We sell household goods online under our own brand and want a low-priced robot vacuum cleaner for flats with hard floors and short rugs.
It goes out by parcel, and a buyer who is let down sends it back at our cost.

1. Volume: 60,000 a year.
2. It cleans under furniture with 110 mm of clearance. It is at most 380 mm across, soft edges aside, and weighs under 3.5 kg.
3. It picks up crumbs, dust and hair, also along skirting boards.
4. It drives at 0.25 m/s or more and crosses sills and rug edges 8 mm high.
5. The listing will say 24 W and 1.2 hours on a charge.
6. It holds 0.15 kg of dirt. The owner empties it and clears hair from it without tools, and changes the battery with a screwdriver.
7. A touch of 5 N on the front makes it turn away. It doesn't drive down stairs, and it stops when picked up.
8. It parks on our existing dock. This has two sprung contacts 72 mm apart, 58 mm behind the parked robot's nose, which rise to 15 mm above the floor; the robot's right one is plus. The dock and the remote control send 38 kHz infrared. Our 22 V adapter, with a 5.5 x 2.1 mm plug, must also charge it directly.
9. It withstands 100 N from a hand leaning on its top, and a fall of 0.8 m in its carton.
10. Parcels and returns travel by air without lithium battery marks.
11. It meets IEC 60335-2-2.
12. Cost matters most, but the top must look good in a listing picture.
13. The maker is a contract manufacturer of small appliances. It has plastics, metalworking, finishing and electronics shops, and suppliers of castings, sheet metal, textiles, motors and batteries.

**Design reasoning**

**What the brief adds up to**

- Energy: 24 W for 1.2 h is 28.8 Wh for wheels, brushes, fan and electronics together.
- Weight: I plan for 3.1 kg, or 30.4 N. With a quarter on the nose, the drive wheels carry 23 N.
- Sill: a 70 mm wheel on an 8 mm edge has its contact 22.3 mm ahead of the axle. The climb takes 23 N x 22.3 mm / 2 = 0.26 N m per wheel.
- Leaning hand: over one wheel, 100 N adds to that wheel's 11 N, about 110 N in all.
- Carton: if the packing gives 16 mm in a 0.8 m fall, the deceleration is 800 / 16 = 50 g. A 0.62 kg battery then pushes with about 300 N.

**Choices that set the layout**

| Question | Chosen | Alternative, and why it loses |
|---|---|---|
| Outline | Round, 340 mm body | A square front 380 mm wide has corners 269 mm from its centre, which catch as it turns |
| Finding its way | Bumper and infrared sensors, random paths | A scanning turret about 25 mm high on an 88 mm body makes 113 mm, over the limit, and costs more |
| Picking up | Driven brushes; the fan holds dust in the bin | Suction alone needs a much stronger fan, and 24 W must feed everything |
| Fan | In the rear of the dust bin | Ahead of the bin, its 57 mm depth would leave the bin only 43 mm of the round tail |
| Wheels | Sprung arms | Fixed axles lose grip when the belly is caught, and give no signal when the robot is lifted |
| Battery | Twelve NiMH cells, 14.4 V, 2.2 Ah | Lithium is lighter, but can need the air freight marks that the brief rules out |

The battery lies across the front, the brush deck in the middle and the bin at the rear. The drive axle is 18 mm behind the centre, so the robot turns almost on the spot.

**Wheels that drop**

Each gearbox is also the swing arm. It pivots on the motor's axis, 66 mm ahead of the axle, so the motor doesn't swing up and down. A drop of 20 degrees lowers the wheel by 66 x sin 20 = 22.6 mm. A finger on the arm then presses a microswitch, which tells the controller that the robot has been lifted.

The tension spring is stretched by 24.6 mm at 0.54 N/mm, which gives 13 N. It acts 31 mm above the pivot and puts about 6 N on the wheel. That is less than the wheel's share of the weight, so the robot stands on firm upper stops.

Three spur stages give 4 x 3.57 x 3.92 = 56:1. The motor's 4,500 rpm becomes 80 rpm, or 0.29 m/s.

A collar on each gear cover keeps hair off the axle. Without it, 22.2 - 17.5 = 4.7 mm of turning steel would lie bare between the cover and the wheel hub. The collar encloses this length and reaches 3 mm over the hub's boss, with a gap of 0.6 mm round it.

**Brushes that follow the floor**

The deck turns on two pivots. The bristle roller can fall 2 mm and rise 6.6 mm. A 12.5 degree ramp on the guard lifts the deck over a sill. A soft beater turns against the roller, and a rubber blade behind them closes the gap to the floor. The guard snaps off by two finger catches, and both rollers then lift out.

One side brush sweeps dirt inward from the wall. Its tips reach 174 mm from the centre line, 4 mm past the right flank.

Hair winds up under this brush too, and a screw would call for a tool each time. So it pulls off by its arms: two fingers of its hard core snap into a groove of the motor's shaft. Bending a finger by 0.25 mm takes 3.9 N. On flanks of 45 degrees, with a friction of 0.3, that makes 7.3 N each, or about 15 N to pull the brush off.

**What each drive must give**

| Drive | Needed | Available |
|---|---|---|
| Wheel | 0.26 N m on the sill | 0.22 N m rated, 0.9 peak |
| Bristle roller, 1,000 rpm | Light drag of bristles and beater | 0.05 N m, or 2.6 N at 19.6 mm |
| Side brush, 180 rpm | Bending its tufts | 0.03 N m, or 0.4 N at 77 mm |
| Fan, 14,000 rpm | Steady air through the filter | 30 m/s at the rim; 0.5 x 1.2 x 30² = 540 Pa |

At peak torque the last wheel stage carries 0.9 / 0.0204 = 44 N on teeth 5 mm wide. The axle turns in sintered bronze bushes. On it, 110 N acting 12.5 mm outside the outer bush gives 66 MPa in the 5.95 mm steel.

**Knocks, stairs and the dock**

The bumper slides 4 mm on two slotted tabs and breaks a light beam after 1.5 mm. Each spring then gives 7.6 mm x 0.236 N/mm = 1.8 N, so a touch at the nose needs 3.6 N plus friction. Two light barriers tell left from right. Three infrared sensors behind the bumper's window see obstacles first.

Four sensors look down, two ahead of the caster and one ahead of each tyre. The front pair is 23 mm ahead of the roller's contact. Stopping from 0.29 m/s at 3 m/s² takes 14 mm.

Two brass pads 72 mm apart meet the dock. A plated cone in a tinted dome turns level infrared rays down to one receiver, so it sees all round.

**Emptying the bin**

The silver button moves 3 mm and frees the bin, which slides out to the rear. Its lid folds right over. The chamber ahead of the fan is 24 x 195 x 61 mm, about 0.29 l, with more room beside the fan unit. A film flap keeps dirt in when the fan stops. The fan unit comes out by two finger latches, which gives access to the filter and lets the tub be rinsed.

**Pieces and processes at 60,000 a year**

| Pieces | Material | Process | What it asks of the shape |
|---|---|---|---|
| Chassis | PC-ABS V0 | Injection moulding | Walls of 2.4 mm, draft, hollow screw posts |
| Covers, wheel cases, wheel gear cases, deck, wheel hubs | ABS | Injection moulding | Walls near 2 mm; slides only for the bin lid's hinge and hasps and the bumper's outer face |
| Ring, button, reflector | ABS, chrome plated | Injection moulding | Gates out of sight |
| Bin tub, dome, display window | PC | Injection moulding | Polished moulds for dome and window; slides for the tub |
| Gears | Acetal and PA6 | Injection moulding | Cored webs on the large wheels |
| Brush gear case and cover, impeller, caster roller | PA6 | Injection moulding | Draft along their axes |
| Caster fork, latches | Acetal | Injection moulding | Low friction, some spring |
| Tyres, beater, side brush hub | TPE | Moulded over their cores | Ribs, wings or square shafts that key them |
| Motor pinions | Brass | Turned and hobbed | Round bore, open ends |
| Axles, caster stem, brush shafts | Stainless steel 303 | Turned; the axles' squares are milled, the brush shafts start as square bar | Bar sizes |
| Gaskets, floor blade, flap | Foam, rubber, PC | Die cut | Flat outlines |
| Contacts | Brass, phosphor bronze | Stamped and bent | Even strip |

Motors, battery, switches, bronze bushes, pins, filter, bristles and screws are bought.

**Power and leads**

A 5 A fuse and a 6 A rocker feed the motors. The brush and fan motors each have a 1.1 A resettable fuse, so a jam needn't end in a return. At full speed on a rug the robot would draw about 32 W and run for only 1.0 h. There the controller slows the fan and brush motors until the robot draws 24 W, or 1.67 A. Leads run from keyed plugs on the main board, with slack at the moving parts. The leads to the top shell have loops, so that the shell can stand beside the chassis while they are plugged in.

**Putting it together**

The wheel modules, deck, bin and top are built separately. The caster, sensors, wheels, bumper trim and deck go into the chassis, followed by the main board. The top shell is screwed on from below and the bumper follows, as its flange overlaps the shell. The rollers, guard, battery, side brush and bin come last. The battery needs only its door's four screws and a plug.

**Check against the brief**

| Target | Verdict |
|---|---|
| Under 110 mm high | Met: 97.5 mm at the dome |
| At most 380 mm across | Met: about 345 mm over buffer and fan latches |
| Under 3.5 kg | Met on the 3.1 kg estimate; to be weighed |
| Pick-up and edges | To be tested; only the right side has a brush |
| 0.25 m/s | Met: 0.29 m/s at the motor's rated speed |
| 8 mm sill | To be tested; the wheel torque suffices, grip on the edge is open: without a run-up it takes a friction of 22.3 / 27 = 0.83, or tread ribs that hook on. If they slip, the tyres need a grippier TPE or deeper ribs |
| 24 W | To be measured on hard floors: the estimated 1.7 A x 14.4 V = 24.5 W is 2% over, and if that stands, the controller must hold 1.67 A there too; met on rugs, where the controller holds 1.67 A x 14.4 V = 24 W |
| 1.2 hours | To be tested on hard floors: 2.2 / 1.7 = 1.29 h with a new pack, a thin margin; to be tested on rugs: 2.2 / 1.67 = 1.32 h, again a thin margin. Pick-up and running time on rugs must be tested at the slowed speeds |
| 0.15 kg of dirt | To be tested with household dirt |
| Emptying, hair, battery | Met for bin, main brushes, side brush and battery; to be tested behind the drive wheels, which are screwed on: a test with long hair must show that the collars keep it off the axles; missed for hair on the caster's pressed pin. To go on sale, the robot needs a caster roller that comes off by hand. Two things have to be worked out and tried: a grip, as the fork leaves the fingers only about the lowest 7 mm of the roller, and seats that hold the pin on sills but let it go at a pull |
| 5 N touch | To be tested: 3.6 N at the nose before friction; the bumper's ends are open |
| Stairs, lifting | To be tested |
| Dock, remote, adapter | Met for the contacts: 72 mm apart, 172.2 - 114 = 58.2 mm behind the nose, and 11.6 mm above the floor, so the dock's springs give 3.4 mm; the right one is plus. Met for the plug: the jack is 5.5 x 2.1 mm. Docking, the remote control and charging from 22 V are to be tested |
| 100 N, carton fall | To be tested; the battery's 300 N is 75 N per door screw |
| No lithium marks | Met |
| IEC 60335-2-2 | To be tested |
| Low cost | Not costed; quotes for moulds, bought parts and assembly are needed before release |
| Looks | Plated ring and button on black panels; for the buyer to judge |

The change to the caster isn't in the model yet.

These weak spots remain, and the first three must be settled before release:

- At full speed the robot carries 0.13 J, while the bumper springs absorb about 0.015 J. An unseen knock therefore reaches the hard stop. A life test must show that tabs and stops bear this, or they need a soft buffer.
- No sensor guards the rear against stairs, so the robot may only back over floor that it has just crossed. The controller has to keep to this, which must be proven at a stair.
- The reversing gear and its idler are both PA6; their wear needs a life test.
- Some sensor leads with the same pins can be swapped. That harms nothing and shows in the function test.

design.py (build123d, millimetres) builds the pieces and their assembly, and ends with product, the parts list, where each made piece names the folder of its shop programs. Its other words: bodies: what moves as one, the first standing still; joins: how the copies of a body hold; joints: a tree, each at 0 in the pose drawn; stops: copies that meet at the end of a range; couples: gears, screws, belts and cables; followers: pushed along until they touch; rolls: how it runs on the floor; springs: their two ends; cables: drawn only; order: each copy with the way it comes from, and how far; show: about six seconds of the product at work; along: threaded on before the wire is fixed; bends: pressed aside as the other moves; limbs: a latch, tab or flap that bends as part of its piece; yearly: how many are made in a year; spec: the ratings, loads, sizes and flows of such a product; drives: what moves each axis; tools: tool points with their payload. Part 1 of 4:

FILE: design.py
"""Round robot vacuum cleaner. +x is the direction of travel, +y its left, the floor is z = 0."""
import math
from functools import cache

from build123d import *


# Mouldings
WALL, THIN, DRAFT = 2.4, 2, 0.6
PILOT, CLEAR, BOSS = 2.3, 3.3, 6.2  # for 2.9 thread-forming screws
SMALL_PILOT, SMALL_CLEAR, SMALL_BOSS = 1.7, 2.6, 4.8  # for 2.2 thread-forming screws
PIN_SEAT = 1.97  # blind seats that the 2 mm gear pins are pressed into
PCB = 1.6

# Body
R, R_LOW, R_BEVEL = 170, 169, 161.5
TOP, SEAM, HEM = 88, 80.5, 27
UNDER, R_FLAT, R_EDGE = 12, 146, 157.5  # underside, its flat part and the edge behind the bumper
FLOOR = UNDER + WALL
BODY_END, END_ROUND, STEP_R, STEP_BLEND, LEDGE_Z = 2.5, 5, 136, 40, 85
PANEL_Z, OUTER_SEAM, INNER_SEAM, SEAM_GAP = 86, 126.5, 94, 0.6
NOTCH_X, NOTCH_R, NOTCH_FLARE, LOBE_R = -49.5, 20, 4, 15
RING_X, RING_OUT, RING_IN, RING_RISE = 32.5, 52, 47.5, 1.8
BUTTON_X, BUTTON_D, BUTTON_TRAVEL = -48, 24, 3
DOME_X, DOME_D, DOME_H = 110, 26, 9.5
RECESS_ANGLE, RECESS_Z, RECESS_TOP, RECESS_FOOT, RECESS_BACK = 119.7, 42.5, 28, 25, 160.5
ROCKER_Z, JACK_Z = 66, 52
TOWER_Z = 72  # where the top shell's bosses meet the chassis
TOWERS = [(x, s * y) for x, y in ((74, 93), (40.5, 64), (-96, 114)) for s in (1, -1)]
INNER_SCREWS = [(x, s * 62) for x in (-30, 62) for s in (1, -1)]
OUTER_SCREWS = [(x, s * y) for x, y in ((-40, 104), (80, 76)) for s in (1, -1)]
CUP_Z, BUTTON_FOOT = 80.5, 82.4  # feet of the panels' bosses and of the button's flange

# Bumper
BUMPER_GAP, BUMPER_TRAVEL, BUMPER_FOOT, BUMPER_END = 6.5, 4, 23, 10
STRIP_Z, STRIP_H, STRIP_ANGLE = 74.5, 4, 80.5
BAND_Z, BAND_R, BAND_T = 48, 168.4, 1
BAND_ROWS = [(55, 11), (61, 10.5), (67, 9), (73, 6.8), (79, 4.2)]  # angle from the nose, half height
TRIM_POSTS, TRIM_R = (-62.5, -12, 12, 62.5), 161
EYES, EYE_R = (-55, 0, 55), 158.5  # obstacle sensors behind the band
TAB_Y, TAB_END, TAB_ROOT, TAB_TOP, TAB_SLOT, GUIDE_END = 62, 113, 153, 29, (116, 143), 128
GUIDE_SCREW, GUIDE_PEG, TAB_STOP, OPTO_SCREW, OPTO_BEAM = 119.5, 124.8, TAB_END - BUMPER_TRAVEL, 128, 142  # the flag breaks the beam after 1.5 of travel

# Wheel modules
WHEEL_X, WHEEL_R, WHEEL_Y, WHEEL_W, TREAD_TEETH = -18, 35, 130, 20, 34
STAGES = [(0.6, 12, 48), (0.7, 14, 50), (0.8, 13, 51)]  # module, pinion, wheel: 56 to 1
SHIFT, BACKLASH = 0.3, 0.2  # profile shift, and thinning of each pair of meshing teeth in modules
SHAFTS = [-sum(m * (a + b) / 2 for m, a, b in STAGES[:k]) for k in range(4)]
ARM = -SHAFTS[3]
PIVOT_X, CASE_Y, CASE_DEPTH, NOSE_R, TAIL_R, DROP = WHEEL_X + ARM, 111, 14, 16, 24, 20
LEVEL_1, LEVEL_2 = (3.2, 8.2), (8.7, 12.7)  # gear planes above the motor face
CASE_SCREWS = [(12, 0), (-50.5, 19.5), (-50.5, -19.5)]
SLEEVE_D, STUB_D, AXLE_D, AXLE_END, AXLE_SQUARE = 29.6, 8, 6, 32, 4.6
WELL_X, WELL_Y, WELL_STEP = (-55, 23, 66.5), (108, 131, 153), 128.8
WELL_SCREWS, WELL_EARS = [(-62.5, 113), (-62.5, 139), (57.4, 138.6), (74, 113)], (0, 0, -90, 180)  # and the way from each to its wall
ROOF_Z, ROOF_T = WHEEL_R + TAIL_R, 2.2
SPRING_Y, SPRING_Z, ANCHOR_X, HOOK_REACH = CASE_Y + 1.6, 66, -4, 2.8
BUSH_SEAT, BUSH_L, BUSH_Z = 8.92, 4, (-1, 12.5)  # for sintered bushes 6 x 9 x 4
DROP_X, DROP_Y, DROP_T, DROP_PITCH, DROP_HOLE, FINGER_R = PIVOT_X - 2.2, 123.8, 5.3, 8.3, 4.5, 31.5  # the wheel-drop switch and the arm's finger
DROP_SCREWS = [(DROP_X - DROP_HOLE, DROP_Y + s * DROP_PITCH / 2) for s in (1, -1)]

# Brush deck
ROLLER, ROLLER_R, BEATER, BEATER_R = (-39.5, 19), 19.6, (-5, 15), 14.7  # x and z of the axes
BRUSH_M, BRUSH_TEETH = 0.6, dict(motor=12, wheel=48, pinion=17, idler=44, reverser=18, roller=34, beater=24)
BRUSH_MOTOR, CLUSTER_ANGLE = (11, 44), 196
DECK_Y, DECK_FOOT, DECK_REAR, DECK_FRONT, DECK_PIVOT, DECK_ARM_Y = 83, 6.5, -66.3, 13.5, (36, 17), 42
DECK_SINK, DECK_LIFT = 1.5, 5  # degrees: the roller follows the floor 2 down and 6.6 up
BRUSH_1, BRUSH_2, TRAY_DEPTH, PIN_FOOT = (2.6, 6.6), (7.1, 11.1), 12, 1
TRAY_SCREWS, TRAY_EARS = [(-22, 8), (21.3, 46.5), (-42, 35.5)], [(-46, 48), (17.5, 24.5)]
GUARD_BARS, RAMP_HEEL, RAMP_NOSE, RAMP_ANGLE = (-47.5, -17.5, 12.5, 42.5), -8, 24.5, 12.5  # a sill meets the guard's ramp and lifts the deck
HOOK_Y, TONGUE_END, TONGUE_Z, GUARD_KEY = 70, 17.2, (13.5, 16), (-54, -49.5)  # the guard hooks over two tongues of the deck
CATCH_X, CATCH_Y, CATCH_LEG, CATCH_TOP, CATCH_BARB, EAR_Z = (-62, -55), (85, 93), 1.8, 24, 0.7, (9, 12)  # and two finger catches snap over its ears
BLADE_X, FLOOR_BLADE, BLADE_DRAG = -58.8, (78, 4.25, 1), 0.3  # the rubber blade behind the roller: half sizes and thickness
SQUARE, SHAFT_Y, BRUSH_Y, TUFT_PITCH = 5, 86, (-79, 74), 7.5
POCKET_X, POCKET_Y, CEILING = (-68.7, 29), 100, 61
RETAINER_SCREWS = [(40.5, 22), (40.5, -22)]
HANGER, DECK_SPRING = (-57, -38), (-33, -40)  # the post that the deck hangs by, and its spring

# Front of the chassis
BATTERY_X, BATTERY_Y, BATTERY_ROOF, CELL_D, CELL_H = (52, 100), 70, 58.4, 23, 44  # twelve sub-C cells of the largest IEC size
DOOR_SCREWS, DOOR_Y = [(x, s * 75) for x in (60, 92) for s in (1, -1)], 82
SUNK_D, SUNK_Z = 9.6, UNDER + 2.6  # cups that keep the screw heads of the belly's covers off a sill
PLUG_AT, PLUG_BAY, PLUG_ROOF, PLUG_PITCH = (76, 76.3), (67.5, 84.5, BATTERY_Y - 4, 80.8), 40, 4.2  # the battery's plug lies behind its door
LEAD_TURN, LEAD_R = (BATTERY_Y + 1.3, UNDER + 8), 5.4  # the bend of the pack's lead under its plug: y and z of its middle, and its radius
CASTER_X, CASTER_TRAIL, CASTER_R, CASTER_ROOF, CASTER_TOP, CASTER_BORE, STEM_D = 125, 10, 11, 33, 53, 2.9, 5.9
SKID = (7.5, 3), (21, 12.5)  # radius and height of the fork's cone of 35 degrees, which lifts the nose on to a sill
CASTER_BUSHES = CASTER_ROOF - 0.5, CASTER_TOP - BUSH_L  # the lower one stands proud and takes the thrust
SIDE_BRUSH, SIDE_ROOF, SIDE_WELL, SIDE_EAR, SIDE_EAR_ANGLE, SIDE_EAR_Z = (99, -97), 22, 28, 21.5, 48, 30
SIDE_ARM, SIDE_REACH, SIDE_SEAT, HUB_RIM = 34, 77, 10, 12.2  # the tufts reach 4 past the flank and the nose
HUB_FOOT, HUB_WELL, CORE_D, CORE_WING, WING_Z = 6, 6.6, 10, (12, 1.8), (7.3, 8.5)  # the hub's hard core, with the half sizes and heights of its wings
SNAP_Z, SNAP_R = 18.8, 2.1  # the groove of the side brush's shaft, which two fingers of the core snap into
SENSOR_L, SENSOR_W, SENSOR_EYE, SENSOR_HOLE, SENSOR_Z = 24, 14, -1.5, 8.8, 26
CLIFFS = [(138, 37, -90), (138, -37, 90), (38.5, 141.5, 0), (38.5, -141.5, 0)]  # place and turn: two ahead of the caster, and one in the track of each tyre
WINDOW_Z = 17.5  # their windows lie up in the floor, out of a sill's way
PAD_L, PAD_W, PAD_LEG, PAD_T, PADS = 18, 12, 8, 0.4, [(114, 36), (114, -36)]

# Bin and fan unit
BIN_FRONT, BIN_Y, BIN_WING, BIN_FOOT, BIN_TOP, BIN_HEM = -70, 99.4, -113.2, 14.6, 77.8, 24.5
BIN_PLAY, RAIL_Y, RAIL_R, RAIL_END, KEEPER_Y = 1.3, 70, 150, -131, 60  # overtravel for the latch, and the rails under and over the bin
LID_AXIS, LID_BORE, LID_LUG, LID_KNUCKLE, LID_OPEN = (-66.2, 77.2), 2.2, (81, 87), (87.2, 93), 262  # the lid folds right over and lies on the inlet's gasket
TONGUE_Y, TONGUE_WAY, BIN_OUT = 8, 6, 220  # half the lid's tongue, the depth of the notch that it swings through, and how far out the lid clears the body
HASP_X, HASP_Y, HASP_FOOT, HASP_CATCH, HASP_BEND = (-105, -93), 98, 56, 61, 4  # a hasp in each flank of the bin
BEAD_END, CURL_W, CURL_Z = -157, 2.2, 33  # the bead under the bin's face runs out beside the fan unit, and turns up at the shoulders
INLET_Y, INLET_Z, GASKET_Z, FLAP_Z = 78, (30, 46), 39.5, 43  # the inlet, and the middles of its gasket and flap
FAN_Z, FAN_W, FAN_H, VENT_R = 53, 52, 24.5, 171.5  # axis height, half width, half height, radius of the face
BULKHEAD, FILTER_START, FILTER_END, FAN_MOUTH, FAN_PLATE = 99.2, 102, 111, 114, 130  # distances behind the centre
GRIP_X, GRIP_Y, GRIP_TRAVEL, BOLT = 39.5, 5.5, 3.4, (151.4, 153.4)
VENT_ROWS, VENT_SLOT, SWIRL_R = (-10.5, -14.2, -17.9, -21.4), 1.7, 15
VENT_SCREWS, VENT_SEAT = [(21.5, 8.5), (-21.5, 8.5)], 158
INLET_SCREWS = [(sx * 45.8, sy * 18.3) for sx in (1, -1) for sy in (1, -1)]
CONTACT_Y, FAN_PAD, FAN_PAD_Z, CONTACT_PEGS, WIRE_WAY = 13, 150, 79.5, (-114, -120), (-90, -74, 8)
LEAF_T, LEAF_W, LEAF_ROOT, LEAF_ARM, LEAF_TIP, LEAF_BENDS, LEAF_R = 0.4, 7, 13, 25, 6.5, (8.2, 43), 1
LEAF_FREE, STAKE_D, STAKE_HEAD, STAKE_H = 5, 2.4, 3.8, 1  # the leaf is bent 5 degrees (2.2 mm) further than it sits

# Boards
MAIN_X, MAIN_Y, MAIN_Z = (-24, 100), 55, 67
MAIN_HOLES = [(x, s * y) for x, y in ((-7, 34.5), (83, 34.5)) for s in (1, -1)]
TOP_BOARD_Z, PANEL_BOARD_R, PANEL_HOLE_R, KEYS = 78.4, 50, 45.5, [(-8, 20), (-14, 0), (-8, -20)]
RECEIVER_L, RECEIVER_W, RECEIVER_HOLE, RECEIVER_SOCKET = 22, 44, 18, -9
SENSOR_PADS, SENSOR_PITCH = (SENSOR_EYE, 5), 3.6  # middle one of three wire pads
PLUGS = {  # edge of the main board, place along it, pins
    "left drop": ("left", -14, 2), "panel": ("left", 2, 8), "left wheel": ("left", 22, 5), "left cliff": ("left", 58, 3), "left bump": ("left", 71, 3), "battery": ("left", 85, 3),
    "power": ("right", -12, 4), "right drop": ("right", 5, 2), "right wheel": ("right", 22, 5), "right cliff": ("right", 58, 3), "side brush": ("right", 71, 2), "right bump": ("right", 87, 3),
    "brush": ("rear", -22, 2), "fan": ("rear", 22, 2),
    "front left cliff": ("front", 36.5, 3), "pads": ("front", 24, 2), "left eye": ("front", 12, 3), "middle eye": ("front", 2, 3), "right eye": ("front", -8, 3), "receiver": ("front", -20, 3), "front right cliff": ("front", -36.5, 3)}


# Sketches and features that the pieces share
def polar(r, angle, centre=(0, 0)):
    return centre[0] + r * math.cos(math.radians(angle)), centre[1] + r * math.sin(math.radians(angle))


def bearing(a, b):
    return math.degrees(math.atan2(b[1] - a[1], b[0] - a[0]))


def meeting(a, ra, b, rb):
    """The point ra from a and rb from b, to the right of the line from a to b."""
    d = math.dist(a, b)
    return polar(ra, bearing(a, b) - math.degrees(math.acos((ra * ra + d * d - rb * rb) / (2 * ra * d))), a)


def lean(height, angle=DRAFT):
    return height * math.tan(math.radians(angle))


def path(*points):
    """A face from corner points; a pair of points is an arc through the first to the second."""
    ends = [p[1] if isinstance(p[0], tuple) else p for p in points]
    with BuildSketch() as s:
        with BuildLine():
            add([Edge.make_three_point_arc(start, *p) if isinstance(p[0], tuple) else Edge.make_line(start, p) for start, p in zip(ends[-1:] + ends, points)])
        make_face()
    return s.face() if s.face().normal_at().Z > 0 else -s.face()


def rounded(face, r):
    return face.fillet_2d(r, face.vertices()) if r else face


def rect(x0, x1, y0, y1, r=0):
    return rounded(path((x0, y0), (x1, y0), (x1, y1), (x0, y1)), r)


def disc(r, centre=(0, 0)):
    with BuildSketch() as s:
        with Locations(centre):
            Circle(r)
    return s.face()


def belt(circles, less=0):
    """The outline round circles (centre, radius), listed counter-clockwise."""
    ways = [bearing(a, b) - math.degrees(math.acos((ra - rb) / math.dist(a, b))) for (a, ra), (b, rb) in zip(circles, circles[1:] + circles[:1])]
    points = []
    for (c, r), start, end in zip(circles, ways[-1:] + ways, ways):
        points += [polar(r - less, start, c), (polar(r - less, start + (end - start) % 360 / 2, c), polar(r - less, end, c))]
    return path(*points)


def prism(sketch, z0, z1, angle=DRAFT):
    """The sketch at z0, extruded to z1 and narrowing by the draft angle."""
    with BuildPart() as p:
        extrude(sketch, abs(z1 - z0), dir=(0, 0, 1))
        if angle:
            draft([f for f in p.faces() if abs(f.normal_at().Z) < 0.5], Plane.XY, angle)
    return Pos(0, 0, z0) * (p.part if z1 > z0 else p.part.mirror(Plane.XY))


def block(x0, x1, y0, y1, z0, z1, r=0, angle=DRAFT):
    return prism(rect(x0, x1, y0, y1, r), z0, z1, angle)


def turned(*profile, at=(0, 0), start=0, end=360):
    """A profile of (radius, z) revolved about a vertical axis."""
    with BuildPart() as p:
        revolve(Plane.XZ * path(*profile), Axis.Z, end - start)
    return Pos(*at) * Rot(0, 0, start) * p.part


def post(at, d, z0, z1, angle=DRAFT):
    """Diameter d at z0, narrowing toward z1; a negative angle widens it."""
    return turned((0, z0), (d / 2, z0), (d / 2 - lean(abs(z1 - z0), angle), z1), (0, z1), at=at)


def pin(at, d, z0, z1):
    return post(at, d, z0, z1, 0)


def tube(d, bore, z0, z1, at=(0, 0)):
    return turned((bore / 2, z0), (d / 2, z0), (d / 2, z1), (bore / 2, z1), at=at)


def across(sketch, y0, y1):
    """A side view (x, z) extruded from y0 to y1."""
    return Plane.XZ.location * prism(sketch, -y0, -y1, 0)


def both(*solids):
    return [*solids, *(s.mirror(Plane.XZ) for s in solids)]


def cut(*solids):
    add(list(solids), mode=Mode.SUBTRACT)


def keep(solid):
    add(solid, mode=Mode.INTERSECT)


def teeth(m, count, shift=0):
    """Involute teeth of 20 degrees, one on +x."""
    pitch, alpha = m * count / 2, math.radians(20)
    base, tip, root = pitch * math.cos(alpha), pitch + m * (0.95 + shift), pitch - m * (1.25 - shift)
    involute = lambda a: math.tan(a) - a
    half = lambda r: math.degrees((math.pi / 2 + 2 * shift * math.tan(alpha) - BACKLASH / 2) / count + involute(alpha) - involute(math.acos(min(base / r, 1))))
    low = max(base, root) if base > root + 0.15 else root
    mid, points = low + 0.4 * (tip - low), []
    for a in (360 * k / count for k in range(count)):
        points += [polar(root, a - half(low))] * (low > root) + [polar(low, a - half(low)), (polar(mid, a - half(mid)), polar(tip, a - half(tip))), polar(tip, a + half(tip))]
        points += [(polar(mid, a + half(mid)), polar(low, a + half(low)))] + [polar(root, a + half(low))] * (low > root)
    return path(*points)


def meshing(angle, a, count_a, b, count_b):
    """The turn of the gear at b that meshes with the one at a, which is turned by angle."""
    line = bearing(a, b)
    return line + 180 + 180 / count_b - (angle - line) * count_a / count_b


def dished(inner, outer, z0, z1):
    """The ring-shaped pocket that cores out a wheel from its face at z0."""
    return turned((inner, z0), (outer, z0), (outer - 0.2, z1), (inner + 0.2, z1))


def bush_seat(at, shoulder, way):
    """A sintered bush is pressed in past a lead-in, up to a shoulder."""
    r, hole = BUSH_SEAT / 2, AXLE_D / 2 + 0.5
    profile = (0, -2), (hole, -2), (hole, 0), (r, 0), (r, BUSH_L - 1.1), (r + 0.3, BUSH_L + 0.5), (0, BUSH_L + 0.5)
    return turned(*((u, shoulder + way * v) for u, v in profile), at=at)


# Outer shapes
def crown(foot, foot_r):
    """The flat top with its bevel, down to z = foot."""
    return [(0, TOP), (R_BEVEL, TOP), (R - 0.9, TOP - 3.6), ((R - 0.25, TOP - 4.2), (R, TOP - 5)), (foot_r, foot), (0, foot)]


def step_outline(more):
    """The raised part of the top: round in front, sweeping out to the rim at the bumper's ends."""
    r, blend, x = STEP_R + more, STEP_BLEND - more, BODY_END + more
    centre = (x + blend, math.sqrt((r + blend) ** 2 - (x + blend) ** 2))
    angle = bearing((0, 0), centre)
    touch, mid, end = polar(r, angle), polar(blend, 180 + angle / 2, centre), (x, centre[1])
    flip = lambda p: (p[0], -p[1])
    return path(((r, 0), touch), (mid, end), (x, R + 20), (-R - 20, R + 20), (-R - 20, -R - 20), (x, -R - 20), flip(end), (flip(mid), flip(touch)))


def notched_outline(more):
    """The inner seam: a circle, notched round the button."""
    notch, flare = NOTCH_R - more, 90 - NOTCH_FLARE
    a = polar(notch, flare, (NOTCH_X, 0))
    b = polar(80, 180 - NOTCH_FLARE, a)
    with BuildSketch() as s:
        Circle(INNER_SEAM + more)
        add(path((a[0], -a[1]), ((NOTCH_X + notch, 0), a), b, (b[0], -b[1])), mode=Mode.SUBTRACT)
        fillet([v for v in s.vertices() if v.X < NOTCH_X - 20 and abs(v.Y) > 5], LOBE_R + more)
    return s.face()


def well_outline(more):
    (x0, x1, x2), (y0, y1, y2) = WELL_X, WELL_Y
    face = path((x0 - more, y0 - more), (x2 + more, y0 - more), (x2 + more, y1 + more), (x1 + more, y1 + more), (x1 + more, y2 + more), (x0 - more, y2 + more))
    return face.fillet_2d(2.5 + more, [v for v in face.vertices() if math.dist((v.X, v.Y), (x1 + more, y1 + more)) > 1])


def flank(side):
    """The middle of a side recess: x along the rim, y up, z outward."""
    way = polar(1, side * RECESS_ANGLE)
    return Plane((0, 0, 0), x_dir=(-way[1], way[0], 0), z_dir=(*way, 0)).location


def recess_outline(more, top=SEAM):
    return path((-RECESS_FOOT / 2 - more, RECESS_Z - more), (RECESS_FOOT / 2 + more, RECESS_Z - more), (RECESS_TOP / 2 + more, top), (-RECESS_TOP / 2 - more, top))


def cliff_frame(x, y, turn):
    """The place of a cliff sensor's eye; x points to the screw of its board."""
    return Pos(x, y) * Rot(0, 0, turn) * Pos(SENSOR_EYE, 0)


SIDE_EARS = [polar(s * SIDE_EAR, SIDE_EAR_ANGLE, SIDE_BRUSH) for s in (1, -1)]
PANEL_HOLES = [polar(PANEL_HOLE_R, a) for a in (60, 180, 300)]
RING_PEGS = [polar((RING_OUT + RING_IN) / 2, a) for a in (0, 120, 240)]


@cache
def make_chassis():
    top = CEILING + WALL
    (bx0, bx1), (px, pz) = BATTERY_X, DECK_PIVOT
    inside = turned((0, UNDER + 1), (R_FLAT - 0.3, UNDER + 1), (R_LOW - 1.2, HEM + 0.6), (R - 1.2, SEAM), (0, SEAM))
    stand = lambda solids: add([s & inside for s in solids])
    with BuildPart() as p:
        add(turned((0, UNDER), (R_FLAT, UNDER), (R_LOW, HEM), (R, SEAM), (R - WALL, SEAM), (R_LOW - WALL, HEM + 1.3), (R_FLAT - 0.7, FLOOR), (0, FLOOR)))
        # the side wall ends where the bumper begins
        end = lambda z: BODY_END - lean(SEAM - z, 1.5)
        corner = (end(HEM + 2) - END_ROUND, HEM + 2)
        beyond = path((corner[0], UNDER - 1), (R + 20, UNDER - 1), (R + 20, SEAM), (BODY_END, SEAM), (end(HEM + 2), HEM + 2), (polar(END_ROUND, -35, corner), polar(END_ROUND, -70, corner)))
        cut(across(beyond, -R - 20, R + 20) - pin((0, 0), 2 * R_EDGE, UNDER - 2, BUMPER_FOOT))
        # walls of the bin bay and the wheel wells, and the screw towers, stand on the dished floor
        bay_wall = path((-66.8, 99), (-66.8, 103.2), (-108.8, 103.2), (-108.8, 140), (-115, 140), (-115, 99))
        standing = both(prism(bay_wall, UNDER, SEAM), prism(well_outline(WALL), UNDER, WHEEL_R), *(post(at, BOSS, WHEEL_R, UNDER, -DRAFT) for at in WELL_SCREWS))
        standing += [post(at, 9.8, TOWER_Z, UNDER, -DRAFT) for at in TOWERS]
        stand(standing + both(*(Rot(0, 0, RECESS_ANGLE + a) * block(162.2, 164.8, -2.8, 2.8, UNDER, RECESS_Z + 2) for a in (-5.9, 5.9))))
        # housings of the deck, its pivots, the battery, the caster and the side brush
        add(block(POCKET_X[0], POCKET_X[1] + WALL, -POCKET_Y - WALL, POCKET_Y + WALL, UNDER + 1, top))
        add(block(bx0 - WALL, bx1 + WALL, -BATTERY_Y - WALL, BATTERY_Y + WALL, UNDER + 1, BATTERY_ROOF + WALL, 7.4))
        add(block(PLUG_BAY[0] - WALL, PLUG_BAY[1] + WALL, BATTERY_Y, PLUG_BAY[3] + WALL, UNDER + 1, PLUG_ROOF + WALL))
        add(both(block(POCKET_X[1] + 1, px + 7.4, DECK_ARM_Y - 4, DECK_ARM_Y + 4, UNDER + 1, pz + 6.2), block(POCKET_X[1] + 1, px + 4.4, DECK_ARM_Y - 9.4, DECK_ARM_Y + 9.4, UNDER + 1, pz + 4.4)))
        caster_well = 2 * SKID[1][0] + 2
        stand([post((CASTER_X, 0), caster_well + 2 * WALL, UNDER, CASTER_ROOF + WALL), post((CASTER_X, 0), 13.6, CASTER_ROOF + 1, CASTER_TOP), post(SIDE_BRUSH, SIDE_WELL + 2 * WALL, UNDER, SIDE_ROOF + WALL)])
        # posts
        add([post(at, BOSS, MAIN_Z, (CEILING if at[0] < bx0 else BATTERY_ROOF) + 1, -DRAFT) for at in MAIN_HOLES])
        add([s for at in DOOR_SCREWS + RETAINER_SCREWS for s in (post(at, BOSS, SUNK_Z + 9, UNDER + 1, -DRAFT), post(at, SUNK_D + 4.8, UNDER + 1, SUNK_Z + WALL))])
        stand([post(at, BOSS, SIDE_EAR_Z, UNDER, -DRAFT) for at in SIDE_EARS])
        # each cliff sensor has a chimney, a post, a seat for the end of its board, and a wall that keeps the window's reflection from its detector
        screw, butt, ledge = (SENSOR_HOLE - SENSOR_EYE, 0), -SENSOR_L / 2 - SENSOR_EYE, WINDOW_Z + CLIFF_WINDOW[2]
        for frame in (cliff_frame(*c) for c in CLIFFS):
            stand([frame * s for s in (block(-9.6, 9.6, -8.6, 8.6, UNDER, ledge + THIN, 2), post(screw, SMALL_BOSS, SENSOR_Z, UNDER, -DRAFT), block(butt - 1.8, butt + 2.2, -9, 9, UNDER, SENSOR_Z + PCB))])
            cut(*(frame * s for s in (block(butt - 0.2, butt + 4, -7.2, 7.2, SENSOR_Z, SENSOR_Z + 3, angle=-DRAFT), block(-7.5, 7.5, -6, 6, ledge, UNDER - 1, 1, -DRAFT), block(-5.5, 5.5, -4, 4, ledge, ledge + 3, 1), pin(screw, SMALL_PILOT, ledge + 1, SENSOR_Z))))
            cut(frame * block(butt - 0.1, butt + 4, -5, 5, ledge + THIN, SENSOR_Z + 1, angle=-DRAFT), frame * block(butt + 0.4, -6, -5, 5, WINDOW_Z, UNDER - 1, 1, -DRAFT))
            add(frame * block(-0.6, 0.6, -4.6, 4.6, ledge, SENSOR_Z - 3.6))
        # rails, guide post and stop for each tab of the bumper
        rails = [block(TAB_STOP - 1, TAB_SLOT[1] - 8, TAB_Y + dy - 0.8, TAB_Y + dy + 0.8, UNDER, BUMPER_FOOT - 0.1) for dy in (-6, 6)]
        stand(both(*rails, block(GUIDE_END - 1, TAB_SLOT[1] - BUMPER_TRAVEL - 0.5, TAB_Y - 0.8, TAB_Y + 0.8, UNDER, BUMPER_FOOT + 0.5),
                   block(TAB_SLOT[0], GUIDE_END, TAB_Y - 3, TAB_Y + 3, TAB_TOP + 0.2, UNDER + 1, angle=-DRAFT), block(TAB_STOP - THIN, TAB_STOP - 0.06, TAB_Y - 6.8, TAB_Y + 6.8, TAB_TOP, UNDER + 1, angle=-DRAFT)))
        # a core through the post and a notch in the stop take the pegs of the cap
        cut(*both(block(GUIDE_PEG - 1.65, GUIDE_PEG + 1.65, TAB_Y - 1.4, TAB_Y + 1.4, UNDER, TAB_TOP + 1), block(TAB_STOP - 4, TAB_STOP + 1, TAB_Y - 1.25, TAB_Y + 1.25, TAB_TOP + 0.1, TAB_TOP - 2.6)))
        # socket of the bin latch, and the dust wall beside it
        add([block(BUTTON_X - 7.4, BUTTON_X + 7.4, -7.4, 7.4, top - 1, top + 11), *both(block(POCKET_X[0] + 1, POCKET_X[0] + 2.8, 15, POCKET_Y + 1.5, top - 1, top + 10))])
        cut(block(BUTTON_X - 5.35, BUTTON_X + 5.35, -5.35, 5.35, top + 11, top), block(BUTTON_X - 9, BUTTON_X - 4, -4.3, 4.3, top + 11, top + 4))
        add(post((BUTTON_X, 0), 4, top - 1, top + 3))
        # pockets and openings
        bay = path((POCKET_X[0], -POCKET_Y), (POCKET_X[0], POCKET_Y), (BIN_WING + BIN_PLAY, POCKET_Y), (BIN_WING + BIN_PLAY, R), (-R - 9, R), (-R - 9, -R), (BIN_WING + BIN_PLAY, -R), (BIN_WING + BIN_PLAY, -POCKET_Y))
        cut(prism(bay, UNDER, SEAM + 1, -DRAFT) & block(-R - 20, POCKET_X[0], -R - 9, R + 9, UNDER, SEAM + 1, angle=0), block(POCKET_X[0] - 1, POCKET_X[1], -POCKET_Y, POCKET_Y, UNDER, CEILING))
        # the bin's rails reach behind its centre of mass, and end in a ramp
        rail = turned((0, UNDER), (RAIL_R, UNDER), (RAIL_R, UNDER + 0.6), (RAIL_R - 5, FLOOR), (0, FLOOR))
        add(both(rail & block(RAIL_END, POCKET_X[0] - 3, RAIL_Y, POCKET_Y - 3, UNDER, FLOOR + 1), block(-102, POCKET_X[0] - 3, POCKET_Y - 4, POCKET_Y + 1, UNDER, FLOOR)))
        cut(block(bx0, bx1, -BATTERY_Y, BATTERY_Y, UNDER, BATTERY_ROOF, 5), post((CASTER_X, 0), caster_well, UNDER, CASTER_ROOF), post(SIDE_BRUSH, SIDE_WELL, UNDER, SIDE_ROOF))
        cut(*both(prism(well_outline(0), UNDER, WHEEL_R + 1, -DRAFT)), block(*PLUG_BAY, UNDER, PLUG_ROOF))
        cut(*(post(at, SUNK_D + 0.6, UNDER, SUNK_Z) for at in RETAINER_SCREWS), *(prism(belt([(at, SUNK_D / 2 + 0.3), ((at[0], at[1] * 0.85), SUNK_D / 2 + 0.3)]), UNDER, SUNK_Z) for at in DOOR_SCREWS))
        # under the ceiling: bosses of the main board's screws, the peg of the deck's spring and the slot of its hanger
        add([post(at, BOSS, CEILING + 1, BATTERY_ROOF - 1) for at in MAIN_HOLES if at[0] < bx0] + [post(DECK_SPRING, 4.4, CEILING + 1, CEILING - 2.5)])
        cut(prism(belt([(polar(1.3, 180, HANGER), 3.7), (polar(4.2, 0, HANGER), 3.7)]), CEILING, top))
        cut(*both(across(disc(SLEEVE_D / 2 + 0.2, (PIVOT_X, WHEEL_R)), WELL_Y[0] - 2.8, WELL_Y[0] + 1), across(disc(STUB_D / 2 + 0.15, (PIVOT_X, WHEEL_R)), WELL_Y[1] - 1, WELL_Y[1] + 2.8)))
        stub_seat = path((px - 2.5, UNDER - 1), (px + 2.5, UNDER - 1), (px + 2.35, pz), ((px, pz + 2.35), (px - 2.35, pz)))
        cut(*both(block(POCKET_X[1] - 1, px + 5, DECK_ARM_Y - 1.9, DECK_ARM_Y + 1.9, UNDER, pz + 4), across(stub_seat, DECK_ARM_Y - 7.5, DECK_ARM_Y + 7.5) & block(px - 4, px + 4, DECK_ARM_Y - 7.4, DECK_ARM_Y + 7.4, UNDER, pz + 4)))
        cut(*(flank(s) * prism(recess_outline(0.1, SEAM + 0.1), 165, R + 2, 0) for s in (1, -1)))
        cut(*(block(x + s * (PAD_W - 1) / 2 - 0.5, x + s * (PAD_W - 1) / 2 + 0.5, y - PAD_L / 2, y + PAD_L / 2, UNDER, FLOOR, angle=0) for x, y in PADS for s in (1, -1)))
        # the brush motor's cable way, and the cut-out that the battery's socket snaps into
        cut(block(-46, -28, -26, -18, CEILING, top, 3), Pos(*PLUG_AT) * block(-7.6, 7.6, -3.9, 3.9, PLUG_ROOF, PLUG_ROOF + WALL, angle=0))
        # screw holes
        cut(*(post(at, 6.2, TOWER_Z - WALL, UNDER - 1, -DRAFT) for at in TOWERS))
        cut(*(pin(at, CLEAR, TOWER_Z - 3, TOWER_Z) for at in TOWERS), pin(SIDE_BRUSH, 8.2, SIDE_ROOF, SIDE_ROOF + WALL))
        cut(post((CASTER_X, 0), AXLE_D + 1.2, CASTER_ROOF, CASTER_TOP), bush_seat((CASTER_X, 0), CASTER_BUSHES[0] + BUSH_L, -1), bush_seat((CASTER_X, 0), CASTER_BUSHES[1], 1))
        cored = [((x, s * y), WHEEL_R) for x, y in WELL_SCREWS for s in (1, -1)] + [(at, SIDE_EAR_Z) for at in SIDE_EARS] + [((GUIDE_SCREW, s * TAB_Y), TAB_TOP + 0.2) for s in (1, -1)]
        cut(*(post(at, 3.4, z - 9, UNDER - 1, -DRAFT) for at, z in cored))
        cut(*(pin(at, PILOT, z - 9.5, z) for at, z in cored), *(pin(at, PILOT, SUNK_Z, SUNK_Z + 9) for at in DOOR_SCREWS + RETAINER_SCREWS), *(pin(at, PILOT, BATTERY_ROOF, MAIN_Z) for at in MAIN_HOLES))
    return p.part


@cache
def make_top_shell(staked=True):
    under = PANEL_Z - WALL
    room = turned((0, SEAM - 1), (R - WALL, SEAM - 1), (R - WALL - 0.05, TOP - 5.5), (R_BEVEL - 0.6, TOP - WALL), (OUTER_SEAM + 3, TOP - WALL), (OUTER_SEAM + 2.4, under), (0, under))
    with BuildPart() as p:
        add(turned(*crown(SEAM, R + 0.05)))
        keep(prism(step_outline(0), LEDGE_Z - 5, TOP + 1))
        # the ledge that the bumper's flange slides over
        add(prism(step_outline(15), LEDGE_Z - 5, LEDGE_Z) & post((0, 0), 2 * R_BEVEL - 3, SEAM, LEDGE_Z + 1))
        cut(room & prism(step_outline(-WALL), SEAM - 2, TOP), post((0, 0), 2 * R - 2 * WALL - 0.2, SEAM - 1, LEDGE_Z - WALL))
        cut(post((0, 0), 2 * OUTER_SEAM + SEAM_GAP, TOP + 1, PANEL_Z))
        # lips inside the chassis wall and behind the recess inserts
        add(both(turned((165.8, SEAM - 2.9), (167.3, SEAM - 2.9), (167.4, SEAM + 3), (165.7, SEAM + 3.8), start=93, end=111), *(turned((164, SEAM - 2.9), (165.7, SEAM - 2.9), (165.8, SEAM + 3.8), (163.9, SEAM + 4.6), start=RECESS_ANGLE + a - 0.8, end=RECESS_ANGLE + a + 0.8) for a in (-6, 6))))
        # bosses, and cups for the screws of the panels
        board_holes = [(RING_X + x, y) for x, y in PANEL_HOLES] + [(DOME_X, s * RECEIVER_HOLE) for s in (1, -1)]
        add([post(at, BOSS, TOWER_Z, (under if math.hypot(*at) < OUTER_SEAM else TOP - WALL) + 1, -DRAFT) for at in TOWERS])
        add([post(at, 9, CUP_Z - 1.6, under + 1, -DRAFT) for at in INNER_SCREWS + OUTER_SCREWS] + [post(at, SMALL_BOSS, TOP_BOARD_Z + PCB, under + 1, -DRAFT) for at in board_holes])
        # studs that are hot-staked over the fan contacts, and the channel that keeps their leads out of the bin's way
        studs, seat = [(x, s * CONTACT_Y) for x in CONTACT_PEGS for s in (1, -1)], under - LEAF_T
        add([pin(at, STAKE_D, seat, under + 1) for at in studs])
        add([pin(at, STAKE_HEAD, seat - STAKE_H, seat) if staked else pin(at, STAKE_D, seat - STAKE_H * (STAKE_HEAD / STAKE_D) ** 2, seat) for at in studs])
        add([block(*WIRE_WAY[:2], WIRE_WAY[2] + dy - 0.7, WIRE_WAY[2] + dy + 0.7, under + 1, under - 2.4) for dy in (-2.2, 2.2)])
        # two ribs keep the bin from tipping as it slides
        add(both(block(-156, BIN_FRONT - 4, KEEPER_Y - 0.75, KEEPER_Y + 0.75, PANEL_Z - 0.2, SEAM + 0.1)))
        cut(*(pin(at, PILOT, TOWER_Z, under) for at in TOWERS), *(post(at, 5.4, CUP_Z, PANEL_Z, -DRAFT) for at in INNER_SCREWS + OUTER_SCREWS), *(pin(at, SMALL_PILOT, TOP_BOARD_Z, PANEL_Z - 0.9) for at in board_holes[:3]))
        cut(*(pin(at, SMALL_CLEAR, CUP_Z - 2, CUP_Z) for at in INNER_SCREWS + OUTER_SCREWS), *(pin(at, SMALL_PILOT, TOP_BOARD_Z, PANEL_Z) for at in board_holes))
        # openings for the display, the ring's pegs, the button and the dome
        cut(post((RING_X, 0), 81, PANEL_Z, under), *(pin((RING_X + x, y), 2.4, under, PANEL_Z) for x, y in RING_PEGS), post((BUTTON_X, 0), BUTTON_D + 0.45, PANEL_Z, under))
        cut(post((DOME_X, 0), DOME_D + 3.4, PANEL_Z, PANEL_Z - 1.2), post((DOME_X, 0), DOME_D - 4, PANEL_Z, under))
    return p.part


def panel_bosses(places):
    add([post(at, SMALL_BOSS, CUP_Z, PANEL_Z + 0.5, -DRAFT) for at in places])
    cut(*(pin(at, SMALL_PILOT, CUP_Z, PANEL_Z + 0.3) for at in places))


@cache
def make_outer_panel():
    with BuildPart() as p:
        add(post((0, 0), 2 * OUTER_SEAM - SEAM_GAP, PANEL_Z, TOP))
        cut(prism(notched_outline(SEAM_GAP / 2), PANEL_Z, TOP, -3), post((BUTTON_X, 0), BUTTON_D + 0.9, PANEL_Z, TOP, -1), post((DOME_X, 0), DOME_D + 0.3, PANEL_Z, TOP, -1))
        panel_bosses(OUTER_SCREWS)
    return p.part


@cache
def make_inner_panel():
    with BuildPart() as p:
        add(prism(notched_outline(-SEAM_GAP / 2), PANEL_Z, TOP))
        cut(post((RING_X, 0), 2 * RING_OUT + 0.9, PANEL_Z, TOP, -1))
        panel_bosses(INNER_SCREWS)
    return p.part


@cache
def make_trim_ring():
    with BuildPart() as p:
        add(turned((RING_IN, PANEL_Z), (RING_OUT, PANEL_Z), (RING_OUT - 0.05, TOP + 0.2), (((RING_IN + RING_OUT) / 2, TOP + RING_RISE), (RING_IN + 0.05, TOP + 0.2))))
        add([pin(at, 2.2, PANEL_Z - WALL, PANEL_Z + 1) for at in RING_PEGS])
    return p.part


@cache
def make_display_window():
    with BuildPart() as p:
        add(post((0, 0), 2 * RING_IN - 0.4, PANEL_Z, TOP))
    return p.part


def cap(r, z, rise):
    """The arc of a spherical cap, from its rim (r, z) up to the axis."""
    ball = (r * r + rise * rise) / (2 * rise)
    return (r / 2, z + rise - ball + math.sqrt(ball * ball - r * r / 4)), (0, z + rise)


@cache
def make_dome():
    r = DOME_D / 2
    with BuildPart() as p:
        add(turned((r - 1.6, PANEL_Z - 1.2), (r + 1.5, PANEL_Z - 1.2), (r + 1.5, PANEL_Z), (r + 0.03, PANEL_Z), (r, TOP), cap(r, TOP, DOME_H), (0, TOP + DOME_H - 1.6),
                   (cap(r - 1.7, TOP, DOME_H - 1.6)[0], (r - 1.7, TOP))))
    return p.part


@cache
def make_reflector():
    """A plated cone in the dome turns level rays from the dock or the remote down to the receiver."""
    r, tip = 5.2, TOP + 0.4
    with BuildPart() as p:
        add(turned((0, tip), (r, tip + r), (r, tip + 6.3), (3.4, tip + 7), (3.3, tip + 5.4), (0, tip + 2.1)))
    return p.part


@cache
def make_button():
    """Its skirt stays in the top shell's hole over the whole stroke, so that the rim can't catch under the panel."""
    r, stop = BUTTON_D / 2, PANEL_Z - WALL
    with BuildPart() as p:
        add(turned((0, TOP - 0.4), (r - 1.9, TOP - 0.8), (r - 1.7, BUTTON_FOOT), (r + 1, BUTTON_FOOT), (r + 1, stop), (r, stop), (r - 0.06, TOP + 0.4), (r - 0.7, TOP + 1), cap(r - 0.7, TOP + 1, 0.8)))
        add(post((0, 0), SMALL_BOSS + 0.4, TOP, SEAM))
        cut(pin((0, 0), SMALL_PILOT, SEAM, TOP - 2))
    return p.part


LATCH_FOOT = CEILING + WALL + BUTTON_TRAVEL
HOOK_X = -64  # holding face of the bin latch


@cache
def make_bin_latch():
    hook = HOOK_X - BUTTON_X
    with BuildPart() as p:
        add(block(-5.1, 5.1, -5.1, 5.1, LATCH_FOOT, SEAM, 1))
        arm = path((-5.3, 72), (-5.14, LATCH_FOOT), (-4, LATCH_FOOT), (-4, 74.6), (hook + 0.3, 74.6), (hook, 75.2), (hook - 0.05, 79.9), (hook - 1, 79.9), (hook - 3.8, 77), (hook - 3.9, 72))
        add(across(arm, -4.1, 4.1) & block(hook - 5, 0, -4, 4, LATCH_FOOT, SEAM))
        cut(post((0, 0), 7, LATCH_FOOT, SEAM - THIN), pin((0, 0), SMALL_CLEAR, SEAM - THIN, SEAM))
    return p.part


def recess_insert():
    rim = lambda more: Rot(-90, 0, 0) * turned((0, HEM), (R_LOW + more, HEM), (R + more, SEAM), (0, SEAM))
    add([prism(recess_outline(0), 166.1, z) & rim(0.3) for z in (RECESS_BACK - THIN, R + 2)])
    add((block(-18, 18, RECESS_Z - 3, SEAM - 0.1, 160, R, angle=0) & rim(-WALL - 0.1)) - rim(-WALL - 1.6))
    cut(prism(recess_outline(-1.8, SEAM - 1.4), R + 2, RECESS_BACK, 1))


@cache
def make_blank_insert():
    with BuildPart() as p:
        recess_insert()
    return p.part


@cache
def make_switch_insert():
    with BuildPart() as p:
        recess_insert()
        # 13.5 x 9 cut-out of a miniature rocker, and the M8 hole of the jack
        cut(block(-6.75, 6.75, ROCKER_Z - 4.5, ROCKER_Z + 4.5, RECESS_BACK - 3, RECESS_BACK + 1, angle=0), pin((0, JACK_Z), 8.2, RECESS_BACK - 3, RECESS_BACK + 1))
    return p.part


# Bumper
BUMPER_IN = R_LOW - 1.7


def band_zone(more):
    """The band round the bumper's nose, narrowing toward its ends."""
    upright = lambda a, h: Rot(0, 0, a) * Plane.XZ.location * rect(R - 8, R + 6, BAND_Z - h - more, BAND_Z + h + more)
    rows = BAND_ROWS[:-1] + [(BAND_ROWS[-1][0] + math.degrees(more / R), BAND_ROWS[-1][1])]
    nose, half = rows[0]
    with BuildPart() as p:
        loft([upright(a, h) for a, h in rows], ruled=True)
        mirror(about=Plane.XZ)
        add(turned((R - 8, BAND_Z - half - more), (R + 6, BAND_Z - half - more), (R + 6, BAND_Z + half + more), (R - 8, BAND_Z + half + more), start=-nose, end=nose))
    return p.part


def eye_opening(angle, reach=0):
    (x, y), half = polar(R - 2, angle), 7 if angle == 0 else 5
    return block(x - 12, x + 12 + reach, y - half, y + half, BAND_Z - 5, BAND_Z + 5, angle=0)


@cache
def make_bumper():
    with BuildPart() as p:
        add(turned(*crown(BUMPER_FOOT, R_LOW)))
        cut(turned((0, BUMPER_FOOT), (BUMPER_IN, BUMPER_FOOT), (BUMPER_IN - 0.6, TOP - 5.3), (R_BEVEL - 0.6, TOP - WALL), (0, TOP - WALL)))
        cut(prism(step_outline(BUMPER_GAP), TOP - 4, TOP + 1, -DRAFT), block(-R - 9, BUMPER_END, -R - 9, R + 9, TOP + 1, BUMPER_FOOT - 1, angle=-1.5))
        add([post(polar(TRIM_R, a), BOSS, TOWER_Z, TOP - 1.6, -DRAFT) for a in TRIM_POSTS])
        cut(*(pin(polar(TRIM_R, a), PILOT, TOWER_Z, TOP - 4) for a in TRIM_POSTS))
        # seats of the window band and the buffer strip, and the sensors' openings
        cut(band_zone(0.25) - pin((0, 0), 2 * BAND_R, 0, TOP))
        cut(turned((R - 0.7, STRIP_Z - STRIP_H / 2 - 0.1), (R + 2, STRIP_Z - STRIP_H / 2 - 0.1), (R + 2, STRIP_Z + STRIP_H / 2 + 0.1), (R - 0.7, STRIP_Z + STRIP_H / 2 + 0.1), start=-STRIP_ANGLE - 0.1, end=STRIP_ANGLE + 0.1))
        cut(*(eye_opening(a) for a in EYES))
    return p.part


@cache
def make_window_band():
    with BuildPart() as p:
        add(band_zone(0))
        keep(tube(2 * (BAND_R + BAND_T), 2 * BAND_R, 0, TOP))
    return p.part


@cache
def make_buffer_strip():
    low, high = STRIP_Z - STRIP_H / 2, STRIP_Z + STRIP_H / 2
    with BuildPart() as p:
        add(turned((R - 0.7, low), (R + 1.4, low), ((R + 2.2, STRIP_Z), (R + 1.4, high)), (R - 0.7, high), start=-STRIP_ANGLE, end=STRIP_ANGLE))
    return p.part


FLAG_X, FLAG_TOP = (TAB_SLOT[1] + 0.5, TAB_ROOT), 39

@cache
def make_bumper_trim():
    foot, top, edge = BUMPER_FOOT, BUMPER_FOOT + WALL, BUMPER_IN - 0.15
    eye_foot = BAND_Z - SENSOR_W / 2
    with BuildPart() as p:
        add(turned((TRIM_R, foot), (edge, foot), (edge - 0.05, top), (TRIM_R + 0.05, top), start=-65, end=65))
        add(turned((edge - 3.4, foot), (edge, foot), (edge - 0.05, top), (edge - 3.35, top), start=-85.8, end=85.8))
        # an upright rib carries a knock from the posts to the tabs
        add(turned((edge - 2.3, foot + 1), (edge - 0.1, foot + 1), (edge - 0.3, foot + 14), (edge - 2.1, foot + 14), start=-64, end=64))
        add([post(polar(TRIM_R, a), 10.6, foot, TOWER_Z) for a in TRIM_POSTS])
        # slotted tabs, each with a flag for its light barrier
        add(both(block(TAB_END, TAB_ROOT, TAB_Y - 7, TAB_Y + 7, foot, top), block(TAB_END, FLAG_X[0] + 2, TAB_Y - 5.6, TAB_Y + 5.6, foot, TAB_TOP), block(*FLAG_X, TAB_Y - 0.9, TAB_Y + 0.9, foot, FLAG_TOP)))
        cut(*both(block(TAB_SLOT[0] - 0.1, TAB_SLOT[1], TAB_Y - 3.3, TAB_Y + 3.3, foot, TAB_TOP + 0.1, angle=-DRAFT)))
        # card guides of the obstacle sensors, and a wall between each emitter and its detector
        for a in EYES:
            half = SENSOR_L / 2
            guides = both(block(EYE_R - 2, EYE_R + PCB + 2, half - 1.2, half + 2, foot, eye_foot + SENSOR_W))
            grooves = both(block(EYE_R - 0.1, EYE_R + PCB + 0.1, half - 2, half + 0.1, eye_foot, eye_foot + SENSOR_W + 1, angle=-DRAFT))
            add([Rot(0, 0, a) * s for s in (block(EYE_R - 2, TRIM_R + 2, -half - 2, half + 2, foot, top), block(EYE_R, EYE_R + PCB, -half, half, foot, eye_foot), *guides)])
            cut(*(Rot(0, 0, a) * s for s in grooves))
            add(Rot(0, 0, a) * block(EYE_R + PCB + 2, edge - 0.9, SENSOR_EYE - 0.72, SENSOR_EYE + 0.72, foot + 1, BAND_Z + 4))
        keep(pin((0, 0), 2 * edge + 0.02, foot - 1, TOP))
        cut(*(post(polar(TRIM_R, a), 6.1, TOWER_Z - WALL, foot - 1, -DRAFT) for a in TRIM_POSTS))
        cut(*(pin(polar(TRIM_R, a), CLEAR, TOWER_Z - 3, TOWER_Z) for a in TRIM_POSTS))
    return p.part


@cache
def make_tab_cap():
    """Two pegs clock it, and two ribs clock the light barrier on it."""
    foot = TAB_TOP + 0.2
    with BuildPart() as p:
        add(block(TAB_STOP - 3, TAB_SLOT[1] - BUMPER_TRAVEL - 0.5, -7.8, 7.8, foot, foot + THIN, 1.5))
        add([post((OPTO_SCREW, 0), SMALL_BOSS + 0.4, foot + 1, foot + 6), post((GUIDE_PEG, 0), 2.3, foot + 0.5, foot - 2.2, 1), block(TAB_STOP - 2.2, TAB_STOP - 0.4, -1.15, 1.15, foot + 0.5, foot - 2.2, angle=1)])
        add(both(block(OPTO_SCREW + 4, OPTO_SCREW + 9, 6.1, 7.5, foot + 1, foot + 4.5)))
        cut(pin((GUIDE_SCREW, 0), CLEAR, foot, foot + THIN), pin((OPTO_SCREW, 0), SMALL_PILOT, foot, foot + 6))
    return p.part


# Wheel modules: z along the motor's axis, from its face outward; x forward
def arm_outline(less=0):
    return belt([((0, 0), NOSE_R), ((-ARM, 0), TAIL_R)], less)


def gear_case(up):
    """up: the way along y that points to the top of the robot."""
    lug = SPRING_Z - WHEEL_R
    with BuildPart() as p:
        add(prism(arm_outline(), 0, CASE_DEPTH))
        add(prism(path(*[(x, up * y) for x, y in ((-3, NOSE_R - 1), (5.5, NOSE_R - 1.5), (8, lug - 9), (3, lug - 5), (3, lug - 3), (1.3, lug - 1), (1.3, lug + 1), (2.8, lug + 2), (2.8, lug + 3), (-1.7, lug + 3), (-1.7, lug - 1), (-3, lug - 3))]), 0, 3.2))
        # the finger stands upright when the wheel has dropped, and presses the switch
        add(Rot(0, 0, -up * DROP) * block(-1.5, 1.5, *sorted((up * (NOSE_R - 1), up * FINGER_R)), 0, CASE_DEPTH))
        cut(prism(arm_outline(THIN), CASE_DEPTH, THIN))
        # pivot sleeve round the motor, and seats of pins, bush and screws
        add([post((0, 0), SLEEVE_D + 1.8, 0.5, -2.6), post((0, 0), SLEEVE_D, -2, -8), post((-ARM, 0), 13, 1, -2), post((-ARM, 0), 13, 1, LEVEL_1[0] - 0.2)])
        add([post((x, 0), 6, 1, z) for x in SHAFTS[1:3] for z in (LEVEL_1[0] - 0.2, -1.4)] + [post(at, SMALL_BOSS, CASE_DEPTH, 1, -DRAFT) for at in CASE_SCREWS])
        cut(post((0, 0), 25.2, -9, 0), pin((0, 0), 6.5, 0, THIN), *(pin((0, y), 3.2, 0, THIN) for y in (8.5, -8.5)), bush_seat((-ARM, 0), BUSH_Z[0], 1))
        cut(*(pin((x, 0), PIN_SEAT, 0, 4) for x in SHAFTS[1:3]), *(post(at, SMALL_PILOT + 0.06, CASE_DEPTH, CASE_DEPTH - 8) for at in CASE_SCREWS))
    return p.part


@cache
def make_left_gear_case():
    return gear_case(-1)


@cache
def make_right_gear_case():
    return gear_case(1)


@cache
def make_gear_cover():
    face, collar = CASE_DEPTH + THIN, WELL_Y[1] - CASE_Y - 0.2
    with BuildPart() as p:
        add(prism(arm_outline(), CASE_DEPTH, face))
        # a lip laps inside the case
        add((prism(arm_outline(THIN + 0.15), CASE_DEPTH + 0.5, CASE_DEPTH - 1) - prism(arm_outline(THIN + 1.25), CASE_DEPTH - 2, CASE_DEPTH + 1)).cut(*(pin(at, SMALL_BOSS + 0.6, 0, face) for at in CASE_SCREWS)))
        add([post((-ARM, 0), 13, CASE_DEPTH + 1, 17.5), post((-ARM, 0), 13, CASE_DEPTH + 1, BUSH_Z[1] + 0.7), post((0, 0), STUB_D + 3.5, face - 1, collar), post((0, 0), STUB_D, face, collar + 4.5)])
        add([post((x, 0), 6, CASE_DEPTH + 1, z) for x in SHAFTS[1:3] for z in (LEVEL_2[1] + 0.2, face + 1.5)])
        # a collar round the hub's boss keeps hair off the axle
        add(turned((5.95, face - 1), (7.5, face - 1), (7.4, AXLE_END - 6.8), (6.05, AXLE_END - 6.8), at=(-ARM, 0)))
        cut(post((0, 0), 4.6, CASE_DEPTH, collar + 2.7), bush_seat((-ARM, 0), BUSH_Z[1] + BUSH_L, -1), *(pin((x, 0), 2.1, 12, face + 0.1) for x in SHAFTS[1:3]), *(pin(at, SMALL_CLEAR, CASE_DEPTH, face) for at in CASE_SCREWS))
    return p.part


MOTOR_SHAFT, PINION_W, PINION_BORE, PINION_PILOT = 2.3, 5, 2.28, (2.35, 2)  # reamed for a press fit, behind a pilot that starts it straight


@cache
def make_motor_pinion():
    m, count, _ = STAGES[0]
    with BuildPart() as p:
        extrude(teeth(m, count, SHIFT), PINION_W)
        Hole(PINION_BORE / 2)
        cut(pin((0, 0), PINION_PILOT[0], 0, PINION_PILOT[1]))
    return p.part


def cluster(wheel, wheel_z, small, small_z, hub):
    """A wheel and a pinion in one, cored out on both faces, running on a 2 mm pin."""
    (z0, z1), rim = wheel_z, wheel[0] * (wheel[1] / 2 - 1.6) - 1.6
    web = (z1 - z0 - 1.8) / 2
    with BuildPart() as p:
        add([prism(teeth(*wheel), z0, z1, 0), prism(teeth(*small), *small_z, 0)])
        cut(dished(3 if small_z[0] >= z1 else hub, rim, z0, z0 + web), dished(hub if small_z[0] >= z1 else 3, rim, z1, z1 - web), pin((0, 0), 2.15, 0, 20))
    return p.part


@cache
def make_first_gear():
    return cluster((STAGES[0][0], STAGES[0][2], -SHIFT), LEVEL_1, (*STAGES[1][:2], SHIFT), (LEVEL_1[1], LEVEL_2[1]), 6.3)


@cache
def make_second_gear():
    return cluster((STAGES[1][0], STAGES[1][2], -SHIFT), LEVEL_2, (*STAGES[2][:2], SHIFT), (LEVEL_1[0], LEVEL_2[0]), 6.7)


SEAT_D, SEAT_Z = 6.6, (LEVEL_1[0], 12.3)  # the seat of the output gear; its knurl is drawn smooth


@cache
def make_output_gear():
    m, _, count = STAGES[2]
    with BuildPart() as p:
        add([prism(teeth(m, count, -SHIFT), *LEVEL_1, 0), post((0, 0), 12, LEVEL_1[1], SEAT_Z[1])])
        cut(dished(6, 17, LEVEL_1[0], LEVEL_1[0] + 1.5), dished(6.2, 17, LEVEL_1[1], LEVEL_1[1] - 1.5), pin((0, 0), SEAT_D - 0.08, 0, 20))
    return p.part


FLAT_FROM = 22  # where the axle's square begins


@cache
def make_axle():
    r = AXLE_D / 2 - 0.025
    with BuildPart() as p:
        add(turned((0, -2), (r - 0.4, -2), (r, -1.6), (r, SEAT_Z[0]), (SEAT_D / 2, SEAT_Z[0] + 0.6), (SEAT_D / 2, SEAT_Z[1] - 0.6), (r, SEAT_Z[1]), (r, AXLE_END - 0.4), (r - 0.4, AXLE_END), (0, AXLE_END)))
        cut(*(Rot(0, 0, 90 * k) * block(AXLE_SQUARE / 2, 5, -5, 5, FLAT_FROM, AXLE_END + 1, angle=0) for k in range(4)))
        cut(turned((0, AXLE_END), (1.5, AXLE_END), (1.5, AXLE_END - 6), (1.25, AXLE_END - 6), (1.25, AXLE_END - 8), (0, AXLE_END - 8.75)))
    return p.part


WHEEL_Z = (WHEEL_Y - CASE_Y, WHEEL_Y - CASE_Y + WHEEL_W)
RIM_R = 30


@cache
def make_wheel_hub():
    z0, z1 = WHEEL_Z
    with BuildPart() as p:
        add(turned((0, FLAT_FROM + 0.2), (5.4, FLAT_FROM + 0.2), (5.5, AXLE_END), (RIM_R - 2.1, AXLE_END), (RIM_R - 1.9, z0), (RIM_R - 0.15, z0), (RIM_R, AXLE_END - 3), (RIM_R + 1, AXLE_END - 3), (RIM_R + 1, AXLE_END - 1), (RIM_R, AXLE_END - 1),
                   (RIM_R - 0.15, z1), (RIM_R - 2, z1), (RIM_R - 2.1, AXLE_END + THIN), (0, AXLE_END + THIN)))
        add([Rot(0, 0, 60 * k) * block(5, RIM_R - 1.5, -0.7, 0.7, AXLE_END + 1, AXLE_END - 6) for k in range(6)])
        # the screw draws the axle's square home in its seat, which has no play at the bottom
        half = AXLE_SQUARE / 2
        cut(block(-half, half, -half, half, AXLE_END, FLAT_FROM, 0.3, -DRAFT), block(-half - 0.7, half + 0.7, -half - 0.7, half + 0.7, FLAT_FROM, FLAT_FROM + 1, angle=40), pin((0, 0), CLEAR, z0, z1))
    return p.part
